Army and police bomb disposal teams need a tracked robot that goes to a suspect object in place of a person. It has an arm with a gripper, and cameras to work by. It drives in from the street, through doors and up stairs, then lifts the object, moves it aside or aims a disruptor at it. The operator stays out of sight and works by radio, or by cable where radio is forbidden. One stop control must cut every drive and make the disruptors' firing supply dead.

The teams keep their disruptors, so the robot must carry two of them at the gripper. Each is a barrel 48 mm across and 500 mm long, weighs 3 kg and is fired from 24 V. Their vehicles and chargers are also 24 V. The robot works in rain and mud, and squads repair it themselves with hand tools.

The maker is a small sheet-metal and machining shop. It can pay for one dedicated mould at most, and two fitters do all the assembly.

| Need | Target or limit |
|---|---|
| Volume | 25 a year |
| Payload at the gripper | 27 kg |
| Reach with that payload, straight ahead of the tracks | at least 1.7 m |
| Width of object to grasp | up to 120 mm |
| Doorway to pass | 800 mm wide, 2,000 mm high |
| Stairs | up to 35° |
| Speed on the level | at least 2.5 km/h |
| Mass, for the van's ramp | at most 400 kg |
| Mission on one charge | 2 h, of which 30 min driving |
| Control by cable | at least 150 m |
| Weather | rain and mud |
| Cost to build | at most €80,000 |

# The design

**What the brief loads**

1. **Three cases size the machine.** They are 27 kg held far ahead, a 35° stair, and an 800 mm door. I plan on 354 kg: hull 116, batteries 50, tracks 76, turret 26, lower arm 28, boom 37 and head 21.

**Standing firm and still climbing**

2. **The track's road wheels shift fore and aft.** Lifting ahead wants ground contact far forward, while a stair wants a nose that slopes forward.
   - Six wheels a side sit on a beam, which hangs on two 200 mm links. The links swing from 30° ahead to 30° behind, so the beam moves 2 × 200 × sin 30° = 200 mm.
   - Beams fixed at the back lose. Hull, batteries and turret would give up 192 × 9.81 × 0.2 = 377 N m of righting moment. The payload's whole tipping moment is 27 × 9.81 × 1.99 = 527 N m.
   - Beams fixed forward lose too. The front wheel then stands 101 mm ahead of the raised idler, so a step meets an upright wheel. Drawn back, the front run slopes at 72° and its cleats can catch the edge.
   - A self-locking 3,500 N actuator moves each beam.

3. **The door sets the width.** The belts are 76 mm wide on 600 mm centres, with a 430 mm hull between them. Beams and links use the gap. Over the sprockets' screw heads the robot measures 692 mm.

4. **Each track has its own 1,200 W gearmotor.** On a 35° stair a track needs 354 × 9.81 × sin 35° / 2 × 0.073 = 73 N m, and the drive gives 88. At 112 rpm the belt runs at 3.1 km/h. A 1:1 triplex chain lets the motors lie low while the sprockets sit high at the tail.

5. **A die spring tensions each belt.** It pushes the idler with 105 N/mm × 28 mm = 2,940 N. I estimate that the belt's path grows by 20 mm as the beam swings, for which the idler gives 14 mm.

**Reaching 1.9 m past the tracks**

6. **Turret, lower arm and telescopic boom.** At full stretch the 900 mm arm leans 48° and the level boom holds the load 1,895 mm past the elbow. That is 2.54 m from the turret's axis and 1.90 m ahead of the tracks. A fixed boom of that reach loses, because it would always stand 700 mm longer on a stair landing.

7. **Screw actuators work shoulder and elbow.**
   - For the shoulder I put the head at the load, the boom's mass at the wrist and the arm's at the elbow. That bounds the moment at (27 × 2.56 + 21 × 2.56 + 37 × 1.86 + 28 × 0.67) × 9.81, or about 2,070 N m. An actuator of 22 kN on 132 mm gives 2,900, of which I count on 2,800.
   - A gearmotor on the pivot loses: one with the traction motor's 90 N m would need a further 23:1.
   - At the ends of the elbow's range 22 kN acts on 49 mm, or 1,080 N m. I estimate the need at 930 with friction.

8. **The boom is square steel tube set on its corner.** The load settles the 50 mm inner tube into a V, which centres it sideways. The price is a weaker section in bending. Payload and head put about 110 MPa into it at the front liner, before its own weight, which S355 carries. Acetal blocks guide it, and a Tr20 × 4 screw moves and holds it.

9. **The turret runs on a crossed roller bearing.** The worm motor's 55 N m × 110/17 is 356 N m, of which I count on 300. A 7° cross-fall asks at most 2,070 × sin 7° = 252.

**Holding the object**

10. **Wrist tilt uses a stock worm pair.** Load and head need (27 × 0.70 + 21 × 0.35) × 9.81 = 257 N m. The motor gives 0.2 × 200 × 60% × 34 × 40% = 326 N m. Cutting our own worm and throated wheel would need special tooling for only 25 sets a year, so the cost aim decides for stock parts.

11. **One screw closes both jaws.** 3,100 N at the nut becomes about 500 N at the rubber pads, so 27 kg needs a friction of 265 / 1,000 = 0.27. The pads open to 137 mm at their inner ends and 173 mm at the tips. A round 120 mm object meets them at about 24°, and below a friction of tan 24° = 0.45, which muddy rubber may not give, it is squeezed out and falls. So the grip is missed in mud. Pads that swivel to lie flat, clear of the jaws, have to be worked out, and with them the force for 27 kg in mud, which may cost a stronger grip motor and screw; the model doesn't have them yet. The steel star beside the upper pad sits 42 mm from the roll axis: at 34 mm it would touch a flat-sided 120 mm object 4 mm before the pad does, and here it stays 3 mm clear.

12. **Barrel clamps of 48 mm bore sit on both flanks of the head.** They turn with tilt but not with roll.

**Power, cables and the stop**

13. **Two 12 V, 80 Ah lead packs make 24 V.** Lithium would be lighter, but the 400 kg limit allows lead, which serves the cost aim. The packs slide in through doors in the bow. A socket at the tail takes the teams' 24 V chargers at up to 8 A, so empty packs need at least 10 h.

14. **The stop button breaks the main contactor's coil circuit.** This cuts the drives of tracks, turret, arm and gripper, and the tool switch. The head and overview cameras stand on 24 V pan and tilt heads, which their drive boards feed from behind the contactor, so these servos go dead too. On the 12 V that keeps the other cameras alive, the main board could only halt them. The price is these two pictures while the robot is stopped; the driving, rear and aiming cameras keep theirs. Tracks, shoulder, elbow, tilt and roll have brakes; the other drives lock themselves.

15. **One drive board is used four times.** Hull, turret, arm and wrist each hold one, so one spare fits all four places.

16. **Cables have slack where joints move.** Slip rings pass turret and roll. At the telescope a 1,125 mm loop hangs between clips that part to about 830 mm. Leads unplug at the joints, and the control tether is 200 m of fibre.

**Making 25 a year**

- *Plates:* hull, arm and beams are laser cut, and the arm's bores, which must line up, are cut after welding. Castings would need patterns for each piece.
- *Welded hull:* 5052 sheet, because it bends and welds well.
- *Wheels:* one turned 6061 wheel serves all 14 places. At 1.5 kg each they save about 40 kg over steel, most of the 46 kg left under the limit.
- *Pivot pins and drive shafts:* turned 42CrMo4.
- *Wrist and roll housings, and the board boxes on turret, arm and wrist:* milled from block.
- *Belt:* the one mould goes here, since its lugs, cleats and length belong to this track.
- *Bought:* motors, actuators, bearings, chains, worm pair, cameras, connectors and batteries.

**Assembly and service**

1. Weld and paint the hull; fit posts, final drives, motors and chains.
2. Fit batteries, power parts and boards, then the deck with its slew motor.
3. Hang the beams, add tensioners and actuators, lay on the belts, and screw on the sprockets' outer rings.
4. Fit slewing bearing, gear and turret, then the rear equipment.
5. Pin on the lower arm, then the bench-built boom.
6. Add wrist, head, gripper, cameras and tools.
7. Plug in the harnesses, close the lids and test the stop.

For service, a belt comes off once the outer ring is removed and the idler drawn back. Screws and plugs suit the squads' hand tools, but a clamp to draw the idler back against up to 105 × 44 = 4,620 N isn't in the model yet.

**Check against the brief**

| Target | Verdict |
|---|---|
| 25 a year | met for tooling, with one mould; the two fitters' hours are not costed |
| 27 kg payload | met by the drives straight ahead; missed for the grip in mud, whose force is to be worked out again; elbow margin and grip to be tested |
| 1.7 m reach | met, 1.90 m with beams forward; the estimated 1.5 times margin against tipping is to be tested |
| 120 mm object | opening met, 137 mm; grip missed in mud, as the pads slant by about 24° on a round object and 31° on a flat-sided one; swivelling pads are to be worked out, then tested |
| Doorway | met, 692 mm wide and 1,660 mm high with the boom 9° below level |
| 35° stairs | torque not shown yet: 73 N m before the belt's losses, against 88 as rated and 140 at the peak; these losses are to be worked out, then tested with grip and balance |
| 2.5 km/h | met, 3.1 km/h |
| 400 kg | met on paper: 354 kg by my sum, against a first estimate of 315; to be weighed |
| 2 h mission | to be tested; half the rated motor current for 30 min takes 29 of 80 Ah, to which arm and electronics must be added, and the packs give less than 80 Ah at high current |
| 150 m cable | met, 200 m; for radio, modem and video transmitter are fitted, and their range is to be tested |
| Two barrels, 24 V | mounting and supply met; recoil in the clamps to be tested |
| Stop control | met by the circuit for tracks, turret, arm, gripper, the cameras' pan and tilt heads and the firing supply, from the button at the tail; a stop for the operator out of sight isn't shown, and one that opens the same contactor has to be worked out |
| Rain and mud | to be tested; lids sit on foam gaskets or in sealant, and plugs are sealed |
| €80,000 | not costed; parts and hours must be priced before release; stock drives, lead packs, shared boards and wheels, and laser-cut plate serve it |

**Trade-offs I accept**

- To either side the robot holds 27 kg only to about 1.1 m from the turret's axis. The main board is to enforce this, but its limits aren't in the model yet and must be worked out before release.
- The elbow has about 14% in hand at the ends of its range, and the arm's actuators may run only a quarter of the time.
- The telescope's slides need grease: run dry, I estimate that they take 3,200 of its 4,000 N.
- With barrels fitted, the wrist rolls only with the jaws shut.
- Tilted more than 70° up, the head camera must be panned aside to clear the tilt gearhead.
- The arm's last 16° or so of folding back need the turret turned aside: the cable duct on its right reaches 78 mm from the middle and would catch the fibre funnel's rim, which begins at 75.5 mm.

design.py (build123d, millimetres) builds the pieces and their assembly, and ends with product, the parts list, where each made piece names the folder of its shop programs. Part 1 of 7:

FILE: design.py
"""Tracked bomb disposal robot: shifting tracks, turret, lower arm, telescopic boom, wrist and gripper."""
import math
from collections import namedtuple
from contextlib import contextmanager

from build123d import *


# Sizes are given in each link's own frame: x forward, y left, z up. A third number in an outline is its corner's radius.
CLEAR = {3: 3.4, 4: 4.5, 5: 5.5, 6: 6.6, 8: 9, 10: 11, 12: 13.5, 16: 16.5}  # ISO 273 clearance holes, but closer for M16
RUN = 0.05  # running clearance, taken off the shaft
TIGHT = 0.02  # interference of N7 bearing seats, P9 keyseats, wrapped bushes and spring pins
SNUG = 0.01  # interference of k6 bearing journals and m6 dowels
SLIDE = 0.03  # clearance of f7 journals, which slide into bearings that are already pressed home
LEAD_IN = 0.5
PIN, BUSH_OD, BUSH_FLANGE, BUSH_LIP = 25, 28, 35, 1.5  # shoulder and wrist pivots, in ISO 3547 flanged bushes
HEAVY_PIN, HEAVY_BUSH_OD = 30, 34  # elbow and swing link pivots, in ISO 3547 bushes
EYE, EYE_W = 16, 28  # actuator eyes
CLEVIS_PLAY, CLEVIS_SHIM = 1.6, 1.2  # between fork and E-clip, for paint and the plates' tolerance; the shim is picked to leave about 0.4
NUT_ROOM = 15.5  # ISO 4032 M16
GLAND, LARGE_PORT, PORT_THREAD = 16, 20, 5  # M16 x 1.5 and M20 x 1.5, for glands and sockets
SOCKET_H, PLUG_GRIP, PLUG_KNEE, PLUG_REACH = 14, 8, 24, 44  # IEC 61076 M12 and M23 connectors
CROSS_PIN_D, CROSS_PIN_ROOT, ELBOW_EYE = 35, 45, 25  # both arm actuators work on the cross pin
TUBE_PLAY = 0.6  # play for square tube as it is rolled
FOAM_T, GASKET_T = 3, 2  # foam gaskets as cut, and as squeezed down to their spacers

HULL_AT, HULL_PITCH, ARM_LEAN, BOOM_DIP, LINK_SWING = (-72, 396), 4, 19, 9, 30

# Running gear, over the floor
WHEEL_D, WHEEL_W, WHEEL_PITCH, WHEELS, WHEEL_GROOVE, TRACK_Y = 130, 60, 190, 6, 24, 300
BELT_W, BELT_T, CLEAT_H, CLEAT_W, LUG_H, LUG_W, LUGS, CARCASS_T = 76, 10, 15, 22, 12, 20, 76, 2
AXLE_Z = WHEEL_D / 2 + BELT_T + CLEAT_H
WHEEL_X = [WHEEL_PITCH * (k - (WHEELS - 1) / 2) for k in range(WHEELS)]
LINK_X = WHEEL_X[1], WHEEL_X[-2]
LINK_L, LINK_W, LINK_T, LINK_EYE, LINK_RECESS, THRUST_WASHER = 200, 50, 20, 66, 3.5, (54, 1.5)
BEAM_H, BEAM_T, BEAM_Y, BEAM_EYE = 100, 20, 241, (465, 180)
LINK_PLAY = 0.25  # at each thrust washer, for the scatter of their thickness
LINK_Y, LINK_GRIP = BEAM_Y - THRUST_WASHER[1] - LINK_PLAY - LINK_T, LINK_T - LINK_RECESS + 2 * (THRUST_WASHER[1] + LINK_PLAY)
AXLE_Y, AXLE_COLLAR, AXLE_L = BEAM_Y + BEAM_T, 11, 67.3
SPROCKET_D, SPROCKET_W, SPROCKET_TEETH, SPROCKET_HUB = 136, 78, 12, (32, 72)
SPROCKET_RIB, SPROCKET_WEB = (18, 24), 46
RING_D, RING_BORE, RING_T, RING_PCD = 176, 108, 4, 120
HOUSING_D, HOUSING_RIBBED, HOUSING_L, HOUSING_NOSE, HOUSING_PCD = 84, 36, 75, 60, 70
HOUSING_SPIGOT = (60, 4)  # its seat in the hull's side, which takes the pull of belt and chain off the screws
SHAFT_Y, INNER_BEARING_W, OUTER_BEARING_W, SEAL = 144, 18, 15, (35, 52, 7)  # 4205, 6205 and an ISO 6194 lip seal
CHAIN_KEY_L, TRACK_KEY_L, KEYWAY = 45, 36, (8, 15.8)  # one DIN 6885 key in each chain sprocket and two in the track's: 63 MPa as rated, 100 at the peak
CHAIN_PITCH, CHAIN_TEETH, CHAIN_SPAN, CHAIN_SLOPE = 12.7, 14, 13, -47  # 08B-3: a fourteenth of its breaking load and 21 MPa in its joints as rated, a ninth and 33 MPa at the peak
CHAIN_ROWS, CHAIN_W, CHAIN_RIM, CHAIN_HUB = (-13.92, 0, 13.92), 45, 35, (40, 50)  # ISO 606
CHAIN_Y, CHAIN_TAKE_UP = SHAFT_Y + CHAIN_RIM / 2, (2, -7)  # the motor slides up to close the chain, and down to take up 2% of wear

# Hull: the origin lies on the deck, on the slew axis
HULL_W, SIDE_T, TUB_T, DECK_T, DOOR_T, HATCH_T = 430, 12, 5, 15, 3, 4
SIDE_Y, INNER_Y = HULL_W / 2, HULL_W / 2 - SIDE_T
SHAFT_COLLAR, SHAFT_SEAT = SIDE_Y + HOUSING_L - SEAL[2] - SHAFT_Y, [TRACK_Y - SPROCKET_W / 2 + z - SHAFT_Y for z in SPROCKET_HUB]  # along the drive shaft
SIDE = [(-570, -DECK_T), (-570, -92, 10), (-453, -280, 10), (290, -280, 10), (368, -128, 30), (440, -45, 10), (440, -DECK_T)]
TUB, TUB_BEND = [(-565, -DECK_T), (-565, -90), (-450, -275), (285, -275), (360, -125), (360, -DECK_T)], 8
FLOOR = TUB[2][1] + TUB_T
SPROCKET_AT, IDLER_AT, STRUT_AT, SIDE_SOCKET = (-494, -52), (445, -30), (-414, -170), (-20, -129)
SOCKET_FLANGE, SOCKET_FLANGE_PCD, SOCKET_PASS = (48, 5), 36, 24  # the lead's plug goes in through the hole behind the flange
DECK = [(440, -SIDE_Y, 3), (440, SIDE_Y, 3), (-695, SIDE_Y, 5), (-695, 170, 10), (-575, 140, 20), (-575, -140, 20), (-695, -170, 10), (-695, -SIDE_Y, 5)]
DECK_SCREWS = (-558, -400, -240, -80, 80, 220, 400)
HATCH_AT, HATCH = -335, (220, 270)
HATCH_SCREWS = [(x, y) for x in (-121, 0, 121) for y in (-146, 0, 146) if x or y]
HATCH_SOCKET, TETHER_SOCKET = (85, -105), (40, -30)
DOOR_Y, DOOR_W, DOOR_TOP, DOOR_DOWN = 101, 200, -18, 158  # down: along the bow's slope
WINDOW_W, WINDOW_TOP, WINDOW_DOWN = 172, -28, 149
DOOR_SCREW_Y, DOOR_SCREW_DOWN = (-93, 93), 138
DOOR_SCREWS = [(y, z) for y in DOOR_SCREW_Y for z in (-45, -95)]
HANDLE_Y, HANDLE_Z, HANDLE_SCREWS = 82, -52, [(y, z) for y in (-38, 38, 0) for z in (16, -16)]
BATTERY, BATTERY_X, BATTERY_PLAY = (260, 168, 210), 155, 1
PARTITION_X, PARTITION_T, DOCK_Z, DOCK_NOSE, BREAKERS_AT = 4, 6, -135, (44, 22, 14), (-70, -62)
BREAKERS_H, BREAKERS_SOCKET = 30, 17
VENTS, VENT_D, VENT_SCREWS = [(70, -215), (245, -50)], 40, 54  # the battery bay breathes in low and out high on the left, by 12 cm2 each
BED, BED_X, FRAME_T = (262, 394, 15), 141, 8
BATTERY_BAR, FELT_T, FELT_GAP = (25, 12), 3, 3.5  # the packs slide in clear of the felt
BUFFER_D, BUFFER_PAD, BUFFER_GAP = 25, 4, 3  # the buffer is sawn to suit the make of battery
BATTERY_Z = FLOOR + BED[2]
BATTERY_BAR_Z = BATTERY_Z + BATTERY[2] + FELT_GAP + BATTERY_BAR[1] / 2
BRACKET_Y, BRACKET_T, BRACKET_TOP, MOTOR_FLANGE, MOTOR_FLANGE_T, MOTOR_SPIGOT = 120, 10, -95, (116, 116), 14, (70, 6)
MOTOR_SHAFT_END = SHAFT_Y + CHAIN_RIM - BRACKET_Y
SHELF_X, SHELF_T, SHELF_SCREWS, SHELF_BOARD_Y = -335, 4, (-80, 80), 55
PANEL_X, PANEL_T = -52, 8
CONTROLLER_Y, CONTACTOR_Y, FUSE_Y, CONTROLLER_SCREWS, FOOT_SCREWS = -95, 50, 130, (70, 170), 70
CONTROLLER_STUDS, CONTROLLER_SOCKETS, STUD_PITCH = range(-60, 61, 24), (-25, 0, 25), 32
SWITCH_Z, STOP_Y, ISOLATOR_Y, CHARGER_Y, BREATHER_Y, SWITCH = -48, -90, 0, 90, 140, 22  # M22 x 1.5
GUARD_AT, GUARD_D, GUARD_T, GUARD_SCREWS, GUIDE_AT = (245, 84), 22, 10, [(295, -32), (330, -32)], (300, 4)
GUIDE_L, GUIDE_BORE, GUIDE_HEAD = 52, 16, (22, 4.5)
BOARD, BOARD_HOLES, STANDOFF = (120, 66, 1.6), (112, 58), 8
POWER_PLUG, POWER_PEG = (-14.5, -9), (5.62, 3.48)  # Mega-Fit header and its polarising peg

# Tensioner: the origin lies on the idler's axle, and x points along the slots
TENSION_SLOPE, TENSION_T, TENSION_BOLTS = 40, 10, [(-122, -78), (-90, 24)]
IDLER_WINDOW, STRUT_SLOT = [(-110, -58, 6), (-6, -58, 6), (-26, -26, 6), (-110, -26, 6)], 68  # between the axle's arm and the slotted strut under it
RECOIL, TAKE_UP, SLEEVE_D, SLEEVE_L = 16, 8, 16, TENSION_T + 0.4  # the idler gives 14 mm as the beam swings through
TENSION_POST, SPRING_V, SPRING_BLOCK, SPRING_LUG, SPRING_LUG_SIZE = (-146, 56), -10, (-244, -156), -80, (26, 40.5)
SPRING_H, SPRING_BAR, SPRING_SCREWS, PLUNGER_D = 40, (50, 65, 3), (-202, -168), 46
# An ISO 10243 die spring of 105 N/mm: 2940 N as set, and 29% shorter than free at the stop, where 30% is allowed. It yields to 152 N m astern or more, and the drive peaks at 140
SPRING_D, SPRING_BORE, SPRING_L, SPRING_FREE = 40, 20, 124, 152
SPRING_SEAT, PLUNGER_CUP = SPRING_BLOCK[0] + 14, 80
SPRING_PIN = sum(SPRING_SCREWS) / 2  # takes the spring's thrust off the block's screws
MUD_GUARD_AT, MUD_GUARD_SLOPE, MUD_GUARD, MUD_GUARD_SCREWS = (-190, 74), 14, (120, 18, 30, 2), [(-26, 11), (26, 11)]  # long, wide, flap, thick

# Rear equipment
POST_AT, POST, POST_H, POST_SCREWS = (-670, 200), (40, 25), 365, 22
MAST_FOOT_Z, MAST_LEAN, MAST_D, MAST_L, FOOT, FOOT_PITCH = 315, 9, 16, 425, (50, 25, 40), 26
REAR_CAMERA_Z = 95
RADIO_AT, RADIO, RADIO_WALL, RADIO_LID = (-475, -198, 200), (160, 126, 120), 8, 4
RADIO_BACK = 10  # carries the funnel's stalk
STAND_AT, STAND = (-508, -180), (80, 62, 140)
STAND_SCREWS, FUNNEL_FOOT, TRANSMITTER_Y = 36, (-24, 15), 35
TRANSMITTER_SCREWS, TRANSMITTER_LEAD = [(TRANSMITTER_Y, -35), (TRANSMITTER_Y, 35)], (TRANSMITTER_Y, 14)
SPOOL_X, SPOOL_Z, SPOOL_D, SPOOL_H, SPOOL_FEET = -420, 100, 140, 112, (36, 170)
SPOOL_BORE, SPOOL_NOZZLE, SPOOL_SCREWS, SPOOL_BARS = 80, (38, 32), 90, 20  # the fibre is drawn from inside the winding, down through the nozzle
FIBRE_R, FIBRE_WAY = 30, 12  # the fibre's least bend, and the bore that it runs in
STALK_L, STALK_MOUTH, STALK_LOW, STALK_BEND = 288, SPOOL_Z + 8 - FIBRE_R, 22, 40  # its length from the foot up; its mouth and its lowest run over the deck
PAN_AT, PAN_SCREWS, MODEM_X, MODEM_SCREWS = (20, -17), 32, 35, 96
RADIO_GLAND, RADIO_REAR_GLANDS = (-16, 14), [(-35, 25), (35, 25)]

# Turret
RING_BEARING, RING_SEAT, INNER_PCD, OUTER_PCD = (160, 295, 35), -2, 184, 270  # the seat is milled into the deck
RING_RELIEF, RING_RELIEF_D, SLEW_PILOT, GEAR_SPIGOT = RING_SEAT - 1, 236, 30, 4
SLEW_MODULE, SLEW_TEETH, SLEW_PINION, SLEW_FACE, SLEW_FLANGE = 2.5, 110, 17, 20, 84
SLEW_BORE, SLEW_HUB, SLEW_KEY_L, SLEW_KEYWAY = 18, (34, 32), 28, (6, 11.8)  # two DIN 6885 keys: 62 MPa as rated, 94 at the peak
SLEW_X = -SLEW_MODULE * (SLEW_TEETH + SLEW_PINION) / 2
GEAR_Z = RING_SEAT + RING_BEARING[2]
HUB_Z = GEAR_Z + 2 + SLEW_FACE
SLEW_SHAFT_END = DECK_T + GEAR_Z + SLEW_HUB[1] + 0.5
SLIP_SCREWS, ROTOR_SCREWS, SLIP_LEAD, LOOM_Z = 104, 56, -30, 84  # the loom leaves the hub above the slew pinion
TURRET_D, TURRET_H, TURRET_T, SKIRT_WALL, SKIRT_GAP = 390, 115, 15, 10, 3
SKIRT_PORT = Rot(0, 0, -70) * Pos(TURRET_D / 2, 0, 73) * Rot(0, 90, 0)  # a screw shuts the hole through which the slew pinion is greased
CHEEK_Y, CHEEK_T, CHEEK_SCREWS = 52, 20, 36
SHOULDER_AT, JACK_AT, LUG_T, LUG_SCREWS, LUG_PIN = (-15, 165), (160, 160), 20, (-32, 4), -14
PEDESTAL_AT, PEDESTAL, PEDESTAL_SCREWS, TURRET_BOX_FOOT = (10, -157), (80, 55, 63), 46, -28
DRIVE_CAMERA_AT = (115, 115)

# Lower arm: the origin lies on the shoulder, and z points to the elbow
ARM_L, ARM_W, ARM_T, CROSS_PIN, BOSS_D, KEEPER_PCD, CROSS_PIN_PCD = 900, 100, 10, 800, 45, 38, 58
ELBOW_KEEPER_PCD = 44
ARM_OUTLINE = [(0, 0, 40), (10, 110, 40), (36, 850, 22), (0, ARM_L, 32), (-70, 812, 14), (-26, 110, 40)]  # broad up to the elbow, where the boom's swing cuts its corners off
SPINE, SPINE_X, SPINE_Z = (40, 80, 4), -42, (110, 720)
DUCT, DUCT_X, DUCT_Z, DUCT_FLANGE = (40, 28, 2), -42, (478, 700), 16
DUCT_SCREWS = [(DUCT_X + DUCT[0] / 2 + 10, z) for z in (499, 589, 679)]
ARM_BOX_AT, REEL_AT, REEL_D, REEL_W, REEL_PCD = (-32, 392), (-80, 219), 164, 112, 114
REEL_HUB, REEL_HUB_PCD, REEL_STUB = (56, 6), 44, (16, 10)
REEL_BEARINGS, REEL_FOOT, REEL_FLOAT = (6, 36), (60, 3.5), 0.3  # two 6004; a felt on the spindle's foot drags on the reel
REEL_GUARD_T, REEL_LINE = 8, (14, 98)  # the drum turns behind a guard that stands still, and is wound in by its inner rim

# Boom: the origin lies on the tubes' axis, over the elbow
BOOM_RISE, OUTER, INNER, TUBE_WALL, OUTER_R, INNER_R, STROKE = 60, 60, 50, 3, 6, 6, 700  # EN 10219 hollow sections
POCKET_R = 6.5
OUTER_X, INNER_X, WRIST_X = (-640, 295), (-582, 333), 495
TAIL_T, TAIL_R, TAIL_EYE, ELBOW_JACK_Y, EAR_T, TIE_Z = 20, 58, (-595, -104), -105, 10, -72
TIE_D, TIE_RODS, TIE_FLATS = 20, [(-26, TIE_Z), (26, TIE_Z)], (17, 24, 40)  # spanner flats: across, long, and how far from the front end
GUSSET, GUSSET_T = (230, 75), 8  # with the two rods it carries the elbow actuator's offset pull, which leaves 95 MPa in the tube
CLAMP_X, CLAMP_R, CLAMP_W, CLAMP_LEVER, SLIT = (-44, 50), 52, 75.6, (25, 60), 2
BAND_X, BAND_T, BAND_R, COLLAR_X, COLLAR, LINER_L = (-400, -375, -280), 20, 56, (260, 325), 74, 25
BAND_W = 86
BAND_CLIP = Plane((-BAND_R / 2, BAND_R / 2, BAND_T / 2), (0, 0, -1), (-1, 1, 0)).location
COIL_BRACKET_T, LOOP_BRACKET_T, LOOP_SCREWS = 15, 3, [(8, 0), (36, 0)]
# The loop hangs plumb, so these sizes are over the floor: its legs, their clips, the top turn of each, and the centre of the bend
LOOP_X, LOOP_CLIP_Z, COIL_TOP, LOOP_BOTTOM = (222, 348), (1472, 1479), (1305, 1335), 1028
COIL_D, COIL_CORD, COIL_TURNS, COIL_RISE, LOOP_TOE = 64, 8, 36.5, 70, 28  # the lead's clips toe in, which keeps its loop narrow
TELE_MODULE, TELE_TEETH, CASE_H, CAN, CAN_L = 2, 44, 42, (90, 2), 232
TELE_Y = -TELE_MODULE * TELE_TEETH
CASE_PORT = (TELE_Y / 2, -14)  # grease goes in at the top, and out at the bottom
SLIDER_L, NUT_SCREWS, TELE_MOTOR_PCD = 40, 30, 52
TAIL_SEAT = 32.1  # bored before welding, with play for what the welds pull; its 7002 is set in retaining compound
SHEAVE_AT, SHEAVE_SCREWS, WRIST_BOX_AT = (180, 93), [(-28, 60), (-6, 60)], (185, 105)

# Head: the origin lies on the tilt axis
WRIST_L, WRIST_W, WRIST_H, WRIST_SCREWS, FLANGE_T = 150, 80, 84, (58, 62), 12
WORM_MODULE, WORM_TEETH, WORM_PD, WORM_L, WORM_FACE = 3, 34, 30, 50, 24
HOB_OVERSIZE = 9  # eases the ends of the wheel's teeth, so that grease is drawn in
WORM_SHAFT, WORM_BUSH, WORM_THRUST = 15, 17, (28, 3, 2.75)  # AXK 1528: outside, cage with its thin washer, shaft washer
WORM_ROOM, WORM_COVER, WORM_COVER_SCREWS = (46, WORM_L + 2 * (sum(WORM_THRUST[1:]) + RUN)), (52, WRIST_H - 2, 1.5), (20, 73)
TILT_PCD, TILT_PINS, WHEEL_GAP, HEAD_SOCKET = 44, 34, (48, 46), (148, 0)
WORM_X = -(WORM_MODULE * WORM_TEETH + WORM_PD) / 2
TILT_SCREWS, WRIST_BRACKET_SCREWS = [(0, 30), (0, -30), (-30, 0)], [(-135, 18), (-105, 18)]
WRIST_EYE = (-112, -16)  # leads the hauling line
HOOD_R, HOOD_WALL, HOOD_PLAY, HOOD_EAR, HOOD_SPACER = 59.5, 2.5, 0.3, 4, 6  # steel spacers in its ears take the screws' pull
HOOD_SCREWS = [(-18, -31), (-18, 31)]
HEAD_Y, HEAD_T, HEAD_TOP, HEAD_BOTTOM, HEAD_L, COVER_T = 42, 8, 56, -53, 520, 5
YOKE_R, YOKE_TOP, WEB_X, WEB_T, WEB_TOP, WEB_SCREWS = 32, 48, 66, 20, 29, (-40, -12, 16)  # the web passes the tilt gearhead when the head looks straight up
NECK, NECK_R, NECK_X, NECK_FLANGE_T, NECK_SCREWS = (60, 50, 5), 8, (WEB_X + WEB_T, 322), 10, (56, 78)
CAMERA_POST, CAMERA_POST_X, POST_TOP_SCREWS, FLANGE_TOP_SCREWS = (12, 40), 111, 26, 36
PLATFORM_W, PLATFORM_END, RAIL_W, RAIL_END, RAIL_SCREWS = 56, 380, 56, 380, (24, 84)
HEAD_SLEEVE, HEAD_SLEEVE_L = 14, 39  # rubber sleeves take the leads from the neck through platform and rail
ROLL_CASE_X, ROLL_CASE_H, ROLL_CASE_STEP, ROLL_WALL = NECK_X[1] + NECK_FLANGE_T, 94, 384, (376, 390)
BLOCK_X, BLOCK_FLANGE, BLOCK_W, BLOCK_TOP, BLOCK_SCREWS = 420, 12, 72, 61, (86, 80)
ROLL_Z, ROLL_MODULE, ROLL_TEETH, ROLL_PINION, SPINDLE = 22, 1.5, 49, 25, 45
ROLL_MOTOR_Z, ROLL_LEAD, ROLL_LEAD_D = ROLL_Z - ROLL_MODULE * (ROLL_TEETH + ROLL_PINION) / 2, (32, -26), 8
SPINDLE_X, BASE_X, BASE_T, BASE_D, BASE_PCD = 394, 533, 19, 66, 54
HEAD_CAMERA_X, CAMERA_PIVOT, CAMERA_BACK, SIGHT_SCREWS = 178, (13, 84), -42, (448, 494)
AIM_CAMERA_X, AIM_CAMERA, AIM_LEAD_X = 280, (290, 66, 50), 190
AIM_SCREWS = [(x, y) for x in (290, 366) for y in (-18, 18)]
AIM_TAIL = [(80, 14, 14, -35, 25), (134, 34, 34, -25, 6), (AIM_LEAD_X - 14, 54, 44, -13, 0), (AIM_CAMERA_X, *AIM_CAMERA[1:], 0, 0)]  # x, wide, high, y of the middle, and drop of the top
AIM_BOOT, AIM_BOOT_L = Pos(48, -34, -88) * Rot(0, 0, -3) * Rot(0, 94, 0), 240  # from its point, along z
BARREL_Y, BARREL_D, BARREL_X, BARREL_CLAMP_X, BARREL_BOLT_Z = 92, 48, 179, 358, 34
SADDLE_H, CAP_H, SADDLE_SCREWS = BARREL_Y - HEAD_Y - HEAD_T, 34, (2 * BARREL_BOLT_Z, 32)
TOOL_SWITCH_X, TOOL_SWITCH_SIZE, TOOL_SWITCH_SCREWS, CAMERA_BOOT = 284, (70, 50, 13), 54, (-112, -28, 58)
MUZZLE_X, GAUGE_X, HEAD_CAMERA_SCREWS, SIGHT_H, YOKE_CLIP = 678, 800, (60, 60), 21, (40, -8)

# Gripper: x as on the head, the other size from the roll axis
JAW_PIVOT, JAW_KNEE, NUT_PIN, JAW_T, GRIP_PIN = (625, 12), (628, 50), (589, 12), 15, 6
NUT_TRAVEL, NUT_OVERRUN, GRIP_THREAD, GRIP_CHEEK_Y, GRIP_CHEEK_T, GRIP_CHEEK_SCREWS = (-28.5, 2.9), 2, (20, 77), 12, 8, 40
GRIP_SCREW, GRIP_NUT = (10, 2), (-7, 17)  # ISO 2904 Tr10 x 2; the nut's ends, from its pins: its flanks bear 9 MPa at full grip
ROLL_MOTOR_PCD, ROLL_SCREW_SINK, ROLL_SLIP_SCREWS, GRIP_MOTOR_PCD = 35, 6, 32, 28
MOTOR_PLATE_D, MOTOR_PLATE, GRIP_THRUST, GRIP_COLLAR, DRIVE_SLOT = 41, (-6, 2), 4, (6.05, 10), (3.2, 6.5)  # from the base's rear face
MOTOR_PLATE_PINS, MOTOR_PLATE_PIN_DEPTH = 34, 8
CROOK, CROOK_PAD, ROWEL_AT = (681, 36), (26, 6), (720, 42)  # the rowel stays behind the pad's face at every opening

Box3 = namedtuple("Box3", "length width ends flanks")  # ports: (which end or flank, place along it, thread)
BOX_H, BOX_WALL, BOX_R, LID_T, GLAND_H, BOX_SCREWS = 60, 5, 16, 3, 45, (76, 36)
TURRET_BOX = Box3(150, 100, [(1, -18, GLAND), (1, 18, GLAND), (-1, 18, GLAND)], [])
ARM_BOX = Box3(170, 86, [(1, 16, LARGE_PORT), (-1, -18, GLAND)], [(1, -25, LARGE_PORT)])
WRIST_BOX = Box3(140, 86, [(1, -24, GLAND), (1, 0, GLAND), (1, 24, GLAND)], [])
ARM_BOARD_X, ARM_PASS, ARM_PASS_D, ARM_OUTLET_Z = -14, (62, 10), 18, 14
PORT_PLATE, PORT_PLATE_AT, SPARE_PORTS = (94, 38, 5), (-10, 0), [(-18, 0), (18, 0)]
PORT_PLATE_SCREWS = [(x, y) for x in (-41, 0, 41) for y in (-13, 13)]
CLIP_REACH, CLIP_T = 12, 1.5
DECK_CLIP, SHELF_CLIPS, TURRET_CLIPS = (-160, -62), [(-70, -12), (80, -12)], [(57, -40), (57, 40)]
RIGHT_ARM_CLIPS, LEFT_ARM_CLIPS, ELBOW_CLIP = [(22, 735), (-12, 745), (16, 862)], [(-8, 580), (-8, 730)], (-5, 0)

Connector = namedtuple("Connector", "by thread nose body length cups")  # cups: the circles that its contacts stand on, each with their number
CONNECTORS = {"Motor": Connector("M12 power 5", GLAND, 12, 18, 46, [(8, 5)]), "Tether": Connector("M12 8", GLAND, 12, 15, 40, [(7, 7), (0, 1)]),
              "Tilt": Connector("M12 power 6", GLAND, 12, 18, 46, [(8, 5), (0, 1)]),
              "Trunk": Connector("M23 12", LARGE_PORT, 23, 28, 64, [(6, 4), (14, 8)]), "Signal": Connector("M23 19", LARGE_PORT, 23, 28, 64, [(14, 12), (7, 6), (0, 1)])}

Jack = namedtuple("Jack", "gear_from gear_to motor_to offset tube_to tube_d rod_l base_eye rod_eye turned")
TRACK_JACK = Jack(55, 175, 300, 78, 580, 44, 530, EYE, EYE, False)
SHOULDER_JACK = Jack(35, 105, 225, 90, 490, 50, 560, EYE, CROSS_PIN_D, True)
ELBOW_JACK = Jack(28, 100, 185, 85, 360, 50, 395, ELBOW_EYE, EYE, False)
JACK_W, JACK_MOTOR, JACK_SOCKET = 74, 70, 55

VEHICLE = Rot(0, 0, -90)
HULL = VEHICLE * Pos(HULL_AT[0], 0, HULL_AT[1]) * Rot(0, -HULL_PITCH, 0)
TENSIONER = HULL * Pos(IDLER_AT[0], 0, IDLER_AT[1]) * Rot(0, -TENSION_SLOPE, 0)
ARM = HULL * Pos(SHOULDER_AT[0], 0, SHOULDER_AT[1]) * Rot(0, ARM_LEAN, 0)
BOOM = ARM * Pos(0, 0, ARM_L) * Rot(0, BOOM_DIP + HULL_PITCH - ARM_LEAN, 0) * Pos(0, 0, BOOM_RISE)
HEAD = BOOM * Pos(WRIST_X, 0, 0)
GRIPPER = HEAD * Pos(0, 0, ROLL_Z)


def seen_from(frame, other, xz):
    """A point of the other frame's side view, in this frame's."""
    p = (frame.inverse() * other * Pos(xz[0], 0, xz[1])).position
    return p.X, p.Z


def polar(r, angle, centre=(0, 0)):
    return centre[0] + r * math.cos(math.radians(angle)), centre[1] + r * math.sin(math.radians(angle))


def circle_of(pcd, count, start=0, centre=(0, 0)):
    return [polar(pcd / 2, start + 360 * k / count, centre) for k in range(count)]


def grid(dx, dy, centre=(0, 0)):
    """The corners of a rectangle, or the two ends of a line."""
    return sorted({(centre[0] + i * dx / 2, centre[1] + j * dy / 2) for i in (-1, 1) for j in (-1, 1)})


def heading(a, b):
    return math.degrees(math.atan2(b[1] - a[1], b[0] - a[0]))


LINK_PIVOTS = [polar(LINK_L, 90 + LINK_SWING, (x, AXLE_Z)) for x in LINK_X]
MOTOR_AT = polar(CHAIN_SPAN * CHAIN_PITCH, CHAIN_SLOPE, SPROCKET_AT)
CHAIN_R = CHAIN_PITCH / 2 / math.sin(math.pi / CHAIN_TEETH)
CASE_SCREWS = [polar(TAIL_R - 5, a) for a in (-80, 0, 80)] + [polar(TAIL_R - 5, a, (TELE_Y, 0)) for a in (100, 180, 260)]
GRIP_LINK = math.dist(NUT_PIN, JAW_KNEE)
BASE_SCREWS = [polar(BASE_PCD / 2, a) for a in (-25, 25, 155, 205)]
BOW_SLOPE = heading(TUB[3], TUB[4])
BOW = Pos(TUB[4][0], 0, TUB[4][1]) * Rot(0, 180 - BOW_SLOPE, 0)  # on the knee: x down the slope, z outward
MUD_GUARD_ON = Pos(*MUD_GUARD_AT) * Rot(0, 0, MUD_GUARD_SLOPE + 180)  # on the idler bracket's side view
STALK_FOOT = Pos(*RADIO_AT) * Pos(FUNNEL_FOOT[0], RADIO[1] / 2 + RADIO_BACK + FOOT[1] / 2, FUNNEL_FOOT[1])
MAST_IN_FOOT = Rot(0, MAST_LEAN, 0) * Rot(0, 0, 180) * Pos(FOOT[0] - 22, 0, -FOOT[2] / 2)
CLIP_FACE = -WRIST_W / 2 - COIL_BRACKET_T
LOOP_Y = CLIP_FACE - CLIP_T - COIL_CORD / 2
LOOP_CLIPS = [[seen_from(BOOM, VEHICLE, (x + ahead - CLIP_REACH, z)) for ahead in (0, COIL_D / 2)] for x, z in zip(LOOP_X, LOOP_CLIP_Z)]  # on each leg: the lead's, and the coil's
PLATFORM_SCREWS = grid(0, POST_TOP_SCREWS, (CAMERA_POST_X, 0)) + grid(0, FLANGE_TOP_SCREWS, (NECK_X[1] + NECK_FLANGE_T / 2, 0))
RAIL_FIXINGS = grid(0, RAIL_SCREWS[0], (WEB_X + WEB_T / 2, 0)) + grid(0, RAIL_SCREWS[1], (NECK_X[1] + NECK_FLANGE_T / 2, 0))
TURRET_PINS = grid(0, 2 * CHEEK_Y + CHEEK_T, (SHOULDER_AT[0], 0)) + grid(0, EYE_W + 0.4 + LUG_T, (JACK_AT[0] + LUG_PIN, 0))


# ---------------------------------------------------------------- sketches and features
def outline(*corners):
    """A polygon; a third number rounds that corner."""
    with BuildSketch() as s:
        Polygon(*[c[:2] for c in corners], align=None)
        for r in sorted({c[2] for c in corners if len(c) > 2}):
            fillet([v for v in s.vertices() if any(c[2:] == (r,) and math.dist(c[:2], (v.X, v.Y)) < 1e-4 for c in corners)], r)
    return s.sketch


def disc(d, *centres):
    with BuildSketch() as s:
        with Locations(*(centres or [(0, 0)])):
            Circle(d / 2)
    return s.sketch


def oblong(w, h, r=0, at=(0, 0), turn=0):
    with BuildSketch() as s:
        with Locations(at):
            RectangleRounded(w, h, r, rotation=turn) if r else Rectangle(w, h, rotation=turn)
    return s.sketch


def hexagon(flats):
    with BuildSketch() as s:
        RegularPolygon(flats / 2, 6, major_radius=False)
    return s.sketch


def wrap(*circles):
    """The line of a band round circles (x, y, r), listed anticlockwise."""
    pairs = list(zip(circles, circles[1:] + circles[:1]))
    normals = [heading(a, b) - math.degrees(math.acos((a[2] - b[2]) / math.dist(a[:2], b[:2]))) for a, b in pairs]
    with BuildLine() as band:
        for (a, b), before, after in zip(pairs, normals[-1:] + normals, normals):
            ThreePointArc(polar(a[2], before, a), polar(a[2], before + (after - before) % 360 / 2, a), polar(a[2], after, a))
            Line(polar(a[2], after, a), polar(b[2], after, b))
    return band.wire()


def lobes(*circles):
    with BuildSketch() as s:
        make_face(wrap(*circles).edges())
    return s.sketch


def teeth(module, count, backlash=0.15):
    """Involute teeth of 20 degrees, one of them on +x."""
    pitch = module * count / 2
    base, tip, root = pitch * math.cos(math.radians(20)), pitch + module, pitch - 1.25 * module
    roll = lambda r: math.sqrt((r / base) ** 2 - 1) - math.acos(base / r)
    half = lambda r: math.degrees((math.pi * module / 2 - backlash) / (2 * pitch) + roll(pitch) - roll(max(r, base)))
    foot = max(base, root)
    radii, edges = (foot, foot + 0.4 * (tip - foot), tip), []
    for a in (360 * k / count for k in range(count)):
        for side in (-1, 1):
            edges.append(Edge.make_three_point_arc(*[polar(r, a + side * half(r)) for r in radii]))
            if root < foot:
                edges.append(Edge.make_line(polar(root, a + side * half(root)), polar(foot, a + side * half(foot))))
        edges.append(Edge.make_line(polar(tip, a - half(tip)), polar(tip, a + half(tip))))
        edges.append(Edge.make_line(polar(root, a + half(root)), polar(root, a + 360 / count - half(root))))
    return Face(Wire(edges))


def strip(path, t, r):
    """The section of a bent sheet: the path is its outside, and the sheet lies to the left of it."""
    ways = [heading(a, b) for a, b in zip(path, path[1:])]
    turns = [(a, (b - a) % 360) for a, b in zip(ways[:1] + ways, ways + ways[-1:])]
    inner = [polar(t / math.cos(math.radians(turn / 2)), a + turn / 2 + 90, p) for p, (a, turn) in zip(path, turns)]
    radius = lambda turn, outside: () if not turn else (r + t * (outside == (turn < 180)),)
    return outline(*[(*p, *radius(turn, True)) for p, (_, turn) in zip(path, turns)], *[(*p, *radius(turn, False)) for p, (_, turn) in zip(inner, turns)][::-1])


# Sketches lie across an axis: on z they read (x, y), on y they read (x, z), and on x they read (y, z).
ACROSS = {"z": (Plane.XY, Vector(0, 0, 1)), "y": (Plane.XZ, Vector(0, 1, 0)), "x": (Plane.YZ, Vector(1, 0, 0))}


def pad(sketch, start, end, on="z", mode=Mode.ADD):
    plane, way = ACROSS[on]
    extrude(Pos(way * start) * (plane * sketch), abs(end - start), dir=way * math.copysign(1, end - start), mode=mode)


def pocket(sketch, start, end, on="z"):
    pad(sketch, start, end, on, Mode.SUBTRACT)


def holes(d, centres, start, end, on="z"):
    pocket(disc(d, *centres), start, end, on)


def seats(d, centres, mouth, end, on="z"):
    """Reamed or bored holes, with a lead-in at the mouth."""
    plane, way = ACROSS[on]
    holes(d, centres, mouth, end, on)
    with Locations(*[Plane(plane.from_local_coords(c) + way * mouth, z_dir=way * (end - mouth)) for c in centres]):
        Cone(d / 2 + LEAD_IN, d / 2 - LEAD_IN, 2 * LEAD_IN, align=(Align.CENTER, Align.CENTER, Align.MIN), mode=Mode.SUBTRACT)


def turned(*corners, mode=Mode.ADD):
    """Revolves corners (diameter, z) about z; a third number chamfers that corner."""
    points, spots = [], [Vector(c[0] / 2, c[1]) for c in corners]
    for c, before, p, after in zip(corners, spots[-1:] + spots, spots, spots[1:] + spots[:1]):
        points += [p + (q - p).normalized() * c[2] for q in (before, after)] if len(c) > 2 else [p]
    revolve(Plane.XZ * outline(*[(p.X, p.Y) for p in points]), Axis.Z, mode=mode)


def shaft(start, *steps, bore=0):
    """A stepped round from z = start: (diameter, z of its end), with a lead-in at both ends."""
    corners = [c for (d, z), begin in zip(steps, [start] + [z for _, z in steps]) for c in ((d, begin), (d, z))]
    mouth = (LEAD_IN,) if bore and min(steps[0][0], steps[-1][0]) - bore > 3 else ()
    turned((bore, start, *mouth), (*corners[0], LEAD_IN), *corners[1:-1], (*corners[-1], LEAD_IN), (bore, steps[-1][1], *mouth))


def keyseat(d, width, depth, middle, length, side=1):
    """DIN 6885 seat on the +x or -x side of a shaft."""
    pocket(lobes(*[(0, middle + end * (length - width) / 2, (width - TIGHT) / 2) for end in (-1, 1)]), side * (d / 2 - depth), side * d, "x")


def keyway(width, to, start, end):
    pocket(oblong(to, width, at=(to / 2, 0)), start, end)


def two_keyways(width, to, start, end):
    pocket(oblong(2 * to, width), start, end)


def bell_mouth(start, top):
    """The fibre's bore along z, which flares out at the top on the fibre's least bend."""
    r = FIBRE_WAY / 2 + FIBRE_R
    holes(FIBRE_WAY, [(0, 0)], start, top)
    revolve(Plane.XZ * (oblong(r, FIBRE_R, at=(r / 2, top - FIBRE_R / 2)) - disc(2 * FIBRE_R, (r, top - FIBRE_R))), Axis.Z, mode=Mode.SUBTRACT)


# ---------------------------------------------------------------- hull
def hull_side(outside):
    """Its outer face lies at that z."""
    with BuildPart() as part:
        pad(outline(*SIDE), 0, SIDE_T)
        holes(44, [SPROCKET_AT], 0, SIDE_T)
        holes(HOUSING_SPIGOT[0], [SPROCKET_AT], outside, abs(outside - HOUSING_SPIGOT[1]))
        holes(5, circle_of(HOUSING_PCD, 6, 0, SPROCKET_AT), 0, SIDE_T)
        holes(CLEAR[16], [STRUT_AT, seen_from(HULL, TENSIONER, TENSION_POST), *[seen_from(HULL, VEHICLE, p) for p in LINK_PIVOTS]], 0, SIDE_T)
        holes(SOCKET_PASS, [SIDE_SOCKET], 0, SIDE_T)
        holes(4, circle_of(SOCKET_FLANGE_PCD, 4, 45, SIDE_SOCKET), 0, SIDE_T)
        holes(CLEAR[6], [(BATTERY_X, BATTERY_BAR_Z)], 0, SIDE_T)
        holes(8, GUARD_SCREWS, 0, SIDE_T)
        holes(6, [(x, SIDE_T / 2) for x in DECK_SCREWS], -DECK_T, -DECK_T - 16, "y")
    return part.part


def make_hull_side():
    return hull_side(SIDE_T)


def make_vented_hull_side():
    with BuildPart() as part:
        add(hull_side(0))
        for at in VENTS:
            holes(VENT_D, [at], 0, SIDE_T)
            holes(4, grid(0, VENT_SCREWS, at), 0, SIDE_T)
    return part.part


def make_socket_flange():
    d, t = SOCKET_FLANGE
    with BuildPart() as part:
        pad(disc(d), 0, t)
        holes(GLAND, [(0, 0)], 0, t)
        holes(CLEAR[4], circle_of(SOCKET_FLANGE_PCD, 4, 45), 0, t)
    return part.part


def make_partition():  # shuts the batteries' gas off from contactor, breakers and motors
    with BuildPart() as part:
        pad(outline((-INNER_Y, FLOOR), (INNER_Y, FLOOR), (INNER_Y, -DECK_T), (-INNER_Y, -DECK_T)), 0, PARTITION_T)
        for y in (-DOOR_Y, DOOR_Y):
            pocket(oblong(DOCK_NOSE[0] + 2, DOCK_NOSE[1] + 2, 4, (y, DOCK_Z)), 0, PARTITION_T)
            holes(5, grid(0, FOOT_SCREWS, (y, DOCK_Z)), 0, PARTITION_T)
        holes(5, grid(FOOT_SCREWS, 0, BREAKERS_AT), 0, PARTITION_T)
    return part.part


def battery_window(y):
    pocket(oblong(WINDOW_W, WINDOW_TOP - TUB[4][1] + 30, at=(y, (WINDOW_TOP + TUB[4][1] - 30) / 2)), TUB[3][0], TUB[4][0] + TUB_T, "x")
    extrude(BOW * oblong(WINDOW_DOWN, WINDOW_W, at=(WINDOW_DOWN / 2, y)), 2 * TUB_T, both=True, mode=Mode.SUBTRACT)


def door_holes(d, y):
    holes(d, [(y + u, z) for u, z in DOOR_SCREWS], TUB[3][0], TUB[4][0] + 2 * TUB_T, "x")
    extrude(BOW * disc(d, *[(DOOR_SCREW_DOWN, y + u) for u in DOOR_SCREW_Y]), 2 * TUB_T, both=True, mode=Mode.SUBTRACT)


def bow_sheet(gap, t, r):
    """A door's width of sheet that follows the bow at that gap."""
    knee = polar((gap + t) / math.cos(math.radians(45 - BOW_SLOPE / 2)), BOW_SLOPE / 2 - 45, TUB[4])
    pad(strip([polar(-DOOR_DOWN, BOW_SLOPE, knee), knee, (knee[0], DOOR_TOP)], t, r), -DOOR_W / 2, DOOR_W / 2, "y")


def make_hull_tub():
    with BuildPart() as part:
        pad(strip(TUB, TUB_T, TUB_BEND), -INNER_Y, INNER_Y, "y")
        for y in (-DOOR_Y, DOOR_Y):
            battery_window(y)
            door_holes(5, y)
        holes(SWITCH + 0.3, [(y, SWITCH_Z) for y in (STOP_Y, ISOLATOR_Y, CHARGER_Y)], TUB[0][0], TUB[0][0] + TUB_T, "x")
        holes(GLAND, [(BREATHER_Y, SWITCH_Z)], TUB[0][0], TUB[0][0] + TUB_T, "x")
    return part.part


def battery_door(side):
    with BuildPart() as part:
        bow_sheet(GASKET_T, DOOR_T, TUB_BEND + TUB_T + GASKET_T)
        door_holes(CLEAR[5], 0)
        holes(CLEAR[5], [(side * (HANDLE_Y - DOOR_Y) + y, HANDLE_Z + z) for y, z in HANDLE_SCREWS], TUB[4][0], TUB[4][0] + 2 * TUB_T, "x")
    return part.part


def make_left_battery_door():
    return battery_door(1)


def make_right_battery_door():
    return battery_door(-1)


def make_door_gasket():
    with BuildPart() as part:
        bow_sheet(0, FOAM_T, TUB_BEND + TUB_T)
        battery_window(0)
        door_holes(8, 0)
    return part.part


def make_door_buffer():
    with BuildPart() as part:
        pad(disc(BUFFER_D), 0, TUB[4][0] + GASKET_T - BATTERY_X - BATTERY[0] / 2 - BUFFER_GAP)
        holes(5, [(0, 0)], 0, 11)
    return part.part


def make_buffer_pad():
    with BuildPart() as part:
        pad(disc(BUFFER_D), 0, BUFFER_PAD)
    return part.part


def make_battery_bed():
    with BuildPart() as part:
        pad(oblong(*BED[:2], 6), 0, BED[2])
        for y in (-DOOR_Y, DOOR_Y):
            pocket(oblong(BED[0] - 40, BATTERY[1] - 40, 15, (0, y)), 0, BED[2])
    return part.part


def make_battery_frame():
    with BuildPart() as part:
        pad(oblong(BED[0] - 6, BED[1] - 6, 3), 0, FRAME_T)
        for y in (-DOOR_Y, DOOR_Y):
            pocket(oblong(BATTERY[0], BATTERY[1] + 2 * BATTERY_PLAY, 5, (BATTERY_X - BED_X, y)), 0, FRAME_T)
    return part.part


def make_battery_bar():
    with BuildPart() as part:
        pad(oblong(*BATTERY_BAR), -INNER_Y, INNER_Y)
        for end in (-1, 1):
            holes(6, [(0, 0)], end * INNER_Y, end * (INNER_Y - 18))
    return part.part


def make_battery_felt():
    with BuildPart() as part:
        pad(oblong(BATTERY_BAR[0], 2 * DOOR_Y + BATTERY[1], 1), 0, FELT_T)
    return part.part


def make_motor_bracket():
    slot = lambda at, width: lobes(*[(at[0], at[1] + z, width / 2) for z in CHAIN_TAKE_UP])
    with BuildPart() as part:
        pad(outline((-440, FLOOR), (-230, FLOOR), (-230, BRACKET_TOP, 5), (-455, BRACKET_TOP, 5), (-455, -250)), 0, BRACKET_T)
        pocket(slot(MOTOR_AT, MOTOR_SPIGOT[0] + 0.3), 0, BRACKET_T)
        pocket(oblong(CHAIN_HUB[0] + 4, 100, at=(MOTOR_AT[0], BRACKET_TOP - 20)), 0, BRACKET_T)  # the sprocket's hub comes down through this gap
        for at in grid(*MOTOR_FLANGE, MOTOR_AT):
            pocket(slot(at, CLEAR[10]), 0, BRACKET_T)
        holes(5, [(SHELF_X + x, BRACKET_T / 2) for x in SHELF_SCREWS], BRACKET_TOP, BRACKET_TOP - 13, "y")
    return part.part


def make_power_panel():
    with BuildPart() as part:
        pad(oblong(92, 380, 8), 0, PANEL_T)
        holes(5, grid(*CONTROLLER_SCREWS, (0, CONTROLLER_Y)) + grid(FOOT_SCREWS, 0, (0, CONTACTOR_Y)) + grid(FOOT_SCREWS, 0, (0, FUSE_Y)), 0, PANEL_T)
    return part.part


def make_board_shelf():
    with BuildPart() as part:
        pad(oblong(190, 2 * (BRACKET_Y + BRACKET_T) + 6, 6), 0, SHELF_T)
        holes(CLEAR[5], grid(2 * SHELF_SCREWS[1], 2 * BRACKET_Y + BRACKET_T), 0, SHELF_T)
        holes(4, SHELF_CLIPS, 0, SHELF_T)
        for y in (-SHELF_BOARD_Y, SHELF_BOARD_Y):
            holes(3, grid(*BOARD_HOLES, (0, y)), 0, SHELF_T)
    return part.part


def make_deck():
    with BuildPart() as part:
        pad(outline(*DECK), 0, DECK_T)
        pocket(oblong(*HATCH, 20, (HATCH_AT, 0)), 0, DECK_T)
        holes(CLEAR[6], [(x, s * (SIDE_Y - SIDE_T / 2)) for x in DECK_SCREWS for s in (-1, 1)], 0, DECK_T)
        holes(5, [(HATCH_AT + x, y) for x, y in HATCH_SCREWS], DECK_T, DECK_T - 10)
        holes(10, circle_of(OUTER_PCD, 12, 15), 0, DECK_T)
        holes(RING_BEARING[1] + RUN, [(0, 0)], DECK_T, DECK_T + RING_SEAT)
        holes(RING_RELIEF_D, [(0, 0)], DECK_T, DECK_T + RING_RELIEF)
        holes(SLEW_PILOT, [(SLEW_X, 0)], 0, DECK_T)
        holes(31, [(SLIP_LEAD, 0)], 0, DECK_T)
        holes(6, grid(SLEW_FLANGE, SLEW_FLANGE, (SLEW_X, 0)), 0, DECK_T)
        holes(4, grid(0, SLIP_SCREWS), 0, DECK_T)
        holes(CLEAR[8], [p for s in (-1, 1) for p in grid(POST_SCREWS, 0, (POST_AT[0], s * POST_AT[1]))], 0, DECK_T)
        holes(8, grid(STAND_SCREWS, 0, STAND_AT), 0, DECK_T)
        holes(4, [DECK_CLIP], 0, 8)
    return part.part


def make_hatch():
    with BuildPart() as part:
        pad(oblong(HATCH[0] + 40, HATCH[1] + 42, 10), 0, HATCH_T)
        holes(CLEAR[5], HATCH_SCREWS, 0, HATCH_T)
        holes(LARGE_PORT, [HATCH_SOCKET], 0, HATCH_T)
        holes(GLAND, [TETHER_SOCKET], 0, HATCH_T)
        holes(5 - TIGHT, grid(*SPOOL_FEET, (SPOOL_X - HATCH_AT, 0)), 0, HATCH_T)  # self-clinching studs, which leave no way for water
    return part.part


def make_hatch_gasket():
    with BuildPart() as part:
        pad(oblong(HATCH[0] + 40, HATCH[1] + 42, 10), 0, FOAM_T)
        pocket(oblong(*HATCH, 20), 0, FOAM_T)
        holes(8, HATCH_SCREWS, 0, FOAM_T)
    return part.part

def make_guard_arm():
    with BuildPart() as part:
        pad(outline((282, -45, 8), (352, -45, 8), (252, 108, 12), (227, 92, 12), (282, -2, 20)), 0, GUARD_T)
        holes(CLEAR[8], [GUARD_AT, *GUARD_SCREWS], 0, GUARD_T)
        holes(8, [GUIDE_AT], 0, GUARD_T)
    return part.part


def make_guard_bar():
    with BuildPart() as part:
        pad(disc(GUARD_D), -SIDE_Y, SIDE_Y)
        for end in (-1, 1):
            holes(8, [(0, 0)], end * SIDE_Y, end * (SIDE_Y - 20))
    return part.part


def make_belt_guide():  # a roller that catches the top run when it whips; the taut belt clears it at every swing of the beams
    with BuildPart() as part:
        shaft(0.2, (34, 8), (30, GUIDE_L), bore=GUIDE_BORE)
        holes(GUIDE_HEAD[0] + 1, [(0, 0)], GUIDE_L - GUIDE_HEAD[1] - 0.2, GUIDE_L)
    return part.part


def make_guide_spindle():
    with BuildPart() as part:
        shaft(0, (GUIDE_BORE - 2 * RUN, GUIDE_L - GUIDE_HEAD[1]), (GUIDE_HEAD[0], GUIDE_L), bore=8.5)
    return part.part


def board():
    with BuildPart() as part:
        pad(oblong(*BOARD[:2], 3), 0, BOARD[2])
        holes(3.2, grid(*BOARD_HOLES), 0, BOARD[2])
    return part.part


def make_main_board():
    return board()


def make_drive_board():
    with BuildPart() as part:
        add(board())
        holes(1.8, [(POWER_PLUG[0] + POWER_PEG[0], POWER_PLUG[1] + POWER_PEG[1])], 0, BOARD[2])
    return part.part


# ---------------------------------------------------------------- running gear
def make_drive_housing():
    spigot, floor = HOUSING_SPIGOT[0] - 2 * RUN, -HOUSING_SPIGOT[1]
    start = floor + 0.2  # the flange seats, not the spigot
    with BuildPart() as part:
        shaft(start, (spigot, 0), (HOUSING_D, 5), (HOUSING_NOSE, 15), (HOUSING_D, 20), (HOUSING_NOSE, 30), (HOUSING_D, HOUSING_RIBBED), (HOUSING_NOSE, HOUSING_L))
        holes(46, [(0, 0)], start, HOUSING_L)
        seats(52 - TIGHT, [(0, 0)], start, floor + INNER_BEARING_W)  # 4205
        seats(52 - TIGHT, [(0, 0)], HOUSING_L, HOUSING_L - SEAL[2] - OUTER_BEARING_W - 0.2)  # 6205 with 0.2 of float, and the lip seal
        holes(CLEAR[5], circle_of(HOUSING_PCD, 6), 0, HOUSING_RIBBED)
    return part.part


def make_drive_shaft():  # the seal's lip rides up the cone onto its land
    (seat, end), d, land = SHAFT_SEAT, 25 + SNUG, SEAL[0]
    with BuildPart() as part:
        turned((0, 0.5), (d, 0.5, LEAD_IN), (d, SHAFT_COLLAR), (31, SHAFT_COLLAR), (land, SHAFT_COLLAR + 1), (land, SHAFT_COLLAR + SEAL[2]), (land - 3, seat),
               (d, seat), (d, end - 0.5, LEAD_IN), (0, end - 0.5))
        keyseat(25, 8, 4, CHAIN_HUB[1] / 2, CHAIN_KEY_L)
        for side in (-1, 1):
            keyseat(25, 8, 4, (seat + end) / 2, TRACK_KEY_L, side)
        holes(8, [(0, 0)], 0, 22)
        holes(8, [(0, 0)], end, end - 22)
    return part.part


def make_bearing_spacer():
    with BuildPart() as part:
        shaft(0, (32, HOUSING_SPIGOT[1] + HOUSING_L - INNER_BEARING_W - OUTER_BEARING_W - SEAL[2]), bore=25.2)
    return part.part


def make_sprocket_spacer():
    with BuildPart() as part:
        shaft(0, (32, SIDE_Y - HOUSING_SPIGOT[1] - SHAFT_Y - CHAIN_HUB[1]), bore=25.2)
    return part.part


def make_track_sprocket():
    r = SPROCKET_D / 2
    gap = outline((r + 2, -12.5), (r + 2, 12.5), (r - LUG_H - 1, 7, 6.5), (r - LUG_H - 1, -7, 6.5))
    all_round = lambda shape: Sketch([Rot(0, 0, 360 * k / SPROCKET_TEETH) * shape.face() for k in range(SPROCKET_TEETH)])
    with BuildPart() as part:
        turned((70, 0), (SPROCKET_D, 0), (SPROCKET_D, SPROCKET_W), (100, SPROCKET_W), (100, SPROCKET_HUB[1]), (25, SPROCKET_HUB[1]), (25, SPROCKET_HUB[0], LEAD_IN), (70, SPROCKET_HUB[0]))
        pocket(all_round(gap), 0, SPROCKET_RIB[0])
        pocket(all_round(gap), SPROCKET_RIB[1], SPROCKET_W)
        pocket(all_round(lobes((30, 0, 5.5), (41, 0, 8.5))), SPROCKET_WEB, SPROCKET_W)
        two_keyways(*KEYWAY, *SPROCKET_HUB)
        holes(5, circle_of(RING_PCD, 4, 15), 0, 13)
        holes(5, circle_of(RING_PCD, 4, 15), SPROCKET_W, SPROCKET_W - 13)
    return part.part


def make_sprocket_ring():
    with BuildPart() as part:
        pad(disc(RING_D), 0, RING_T)
        holes(RING_BORE, [(0, 0)], 0, RING_T)
        holes(CLEAR[5], circle_of(RING_PCD, 4, 15), 0, RING_T)
    return part.part


def make_wheel():
    a, b = (WHEEL_W - WHEEL_GROOVE) / 2, (WHEEL_W + WHEEL_GROOVE) / 2
    root = WHEEL_D - 2 * LUG_H - 16
    with BuildPart() as part:
        turned((37, 0), (WHEEL_D, 0, 2), (WHEEL_D, a), (root, a), (root, b), (WHEEL_D, b), (WHEEL_D, WHEEL_W, 2), (37, WHEEL_W))
        seats(42 - TIGHT, [(0, 0)], 0, 14)  # 6004
        seats(42 - TIGHT, [(0, 0)], WHEEL_W, WHEEL_W - 14)
        holes(6, circle_of(102, 4, 45), WHEEL_W, b)
    return part.part


def make_wheel_axle():  # its wide foot stays seated under the belt's pull
    with BuildPart() as part:
        turned((10.2, 0, LEAD_IN), (48, 0, LEAD_IN), (48, 5), (34, 8), (25, 8), (25, AXLE_COLLAR), (20 - SLIDE, AXLE_COLLAR), (20 - SLIDE, AXLE_L, LEAD_IN), (10.2, AXLE_L, LEAD_IN))
    return part.part


def make_wheel_beam():
    r, (x, z) = BEAM_H / 2, (BEAM_EYE[0], BEAM_EYE[1] - AXLE_Z)
    with BuildPart() as part:
        pad(lobes((WHEEL_X[0], 0, r), (WHEEL_X[-1], 0, r)), 0, BEAM_T)
        pad(lobes((x - 15, 10, 40), (x, z, 20)), 0, BEAM_T)
        holes(10, [(u, 0) for u in WHEEL_X if u not in LINK_X], 0, BEAM_T)
        holes(PIN, [(u, 0) for u in LINK_X], 0, BEAM_T)
        holes(CLEAR[16], [(x, z)], 0, BEAM_T)
    return part.part


def make_swing_link():  # each eye runs between two thrust washers, which take the track's tilting moment
    eyes = [(0, 0), (LINK_L, 0)]
    with BuildPart() as part:
        pad(oblong(LINK_L, LINK_W, at=(LINK_L / 2, 0)), 0, LINK_T)
        pad(disc(LINK_EYE, *eyes), 0, LINK_T)
        fillet([e for e in part.edges().filter_by(Axis.Z) if abs(e.center().Y) > 1], 20)
        holes(THRUST_WASHER[0] + 1, eyes, LINK_T, LINK_T - LINK_RECESS)
        seats(HEAVY_BUSH_OD, eyes, LINK_T - LINK_RECESS, 0)
    return part.part


def make_link_pin():
    with BuildPart() as part:
        shaft(-25, (THRUST_WASHER[0], -LINK_GRIP), (HEAVY_PIN - RUN, 0), (PIN + 0.04, BEAM_T - 0.5))
        holes(10, [(0, 0)], BEAM_T, -2)
    return part.part


def make_link_post():
    reach = BEAM_Y - SIDE_Y
    with BuildPart() as part:
        shaft(-SIDE_T - NUT_ROOM, (16, -4), (13, 0), (THRUST_WASHER[0], reach - LINK_GRIP), (HEAVY_PIN - RUN, reach))
        holes(10, [(0, 0)], reach, reach - 20)
    return part.part
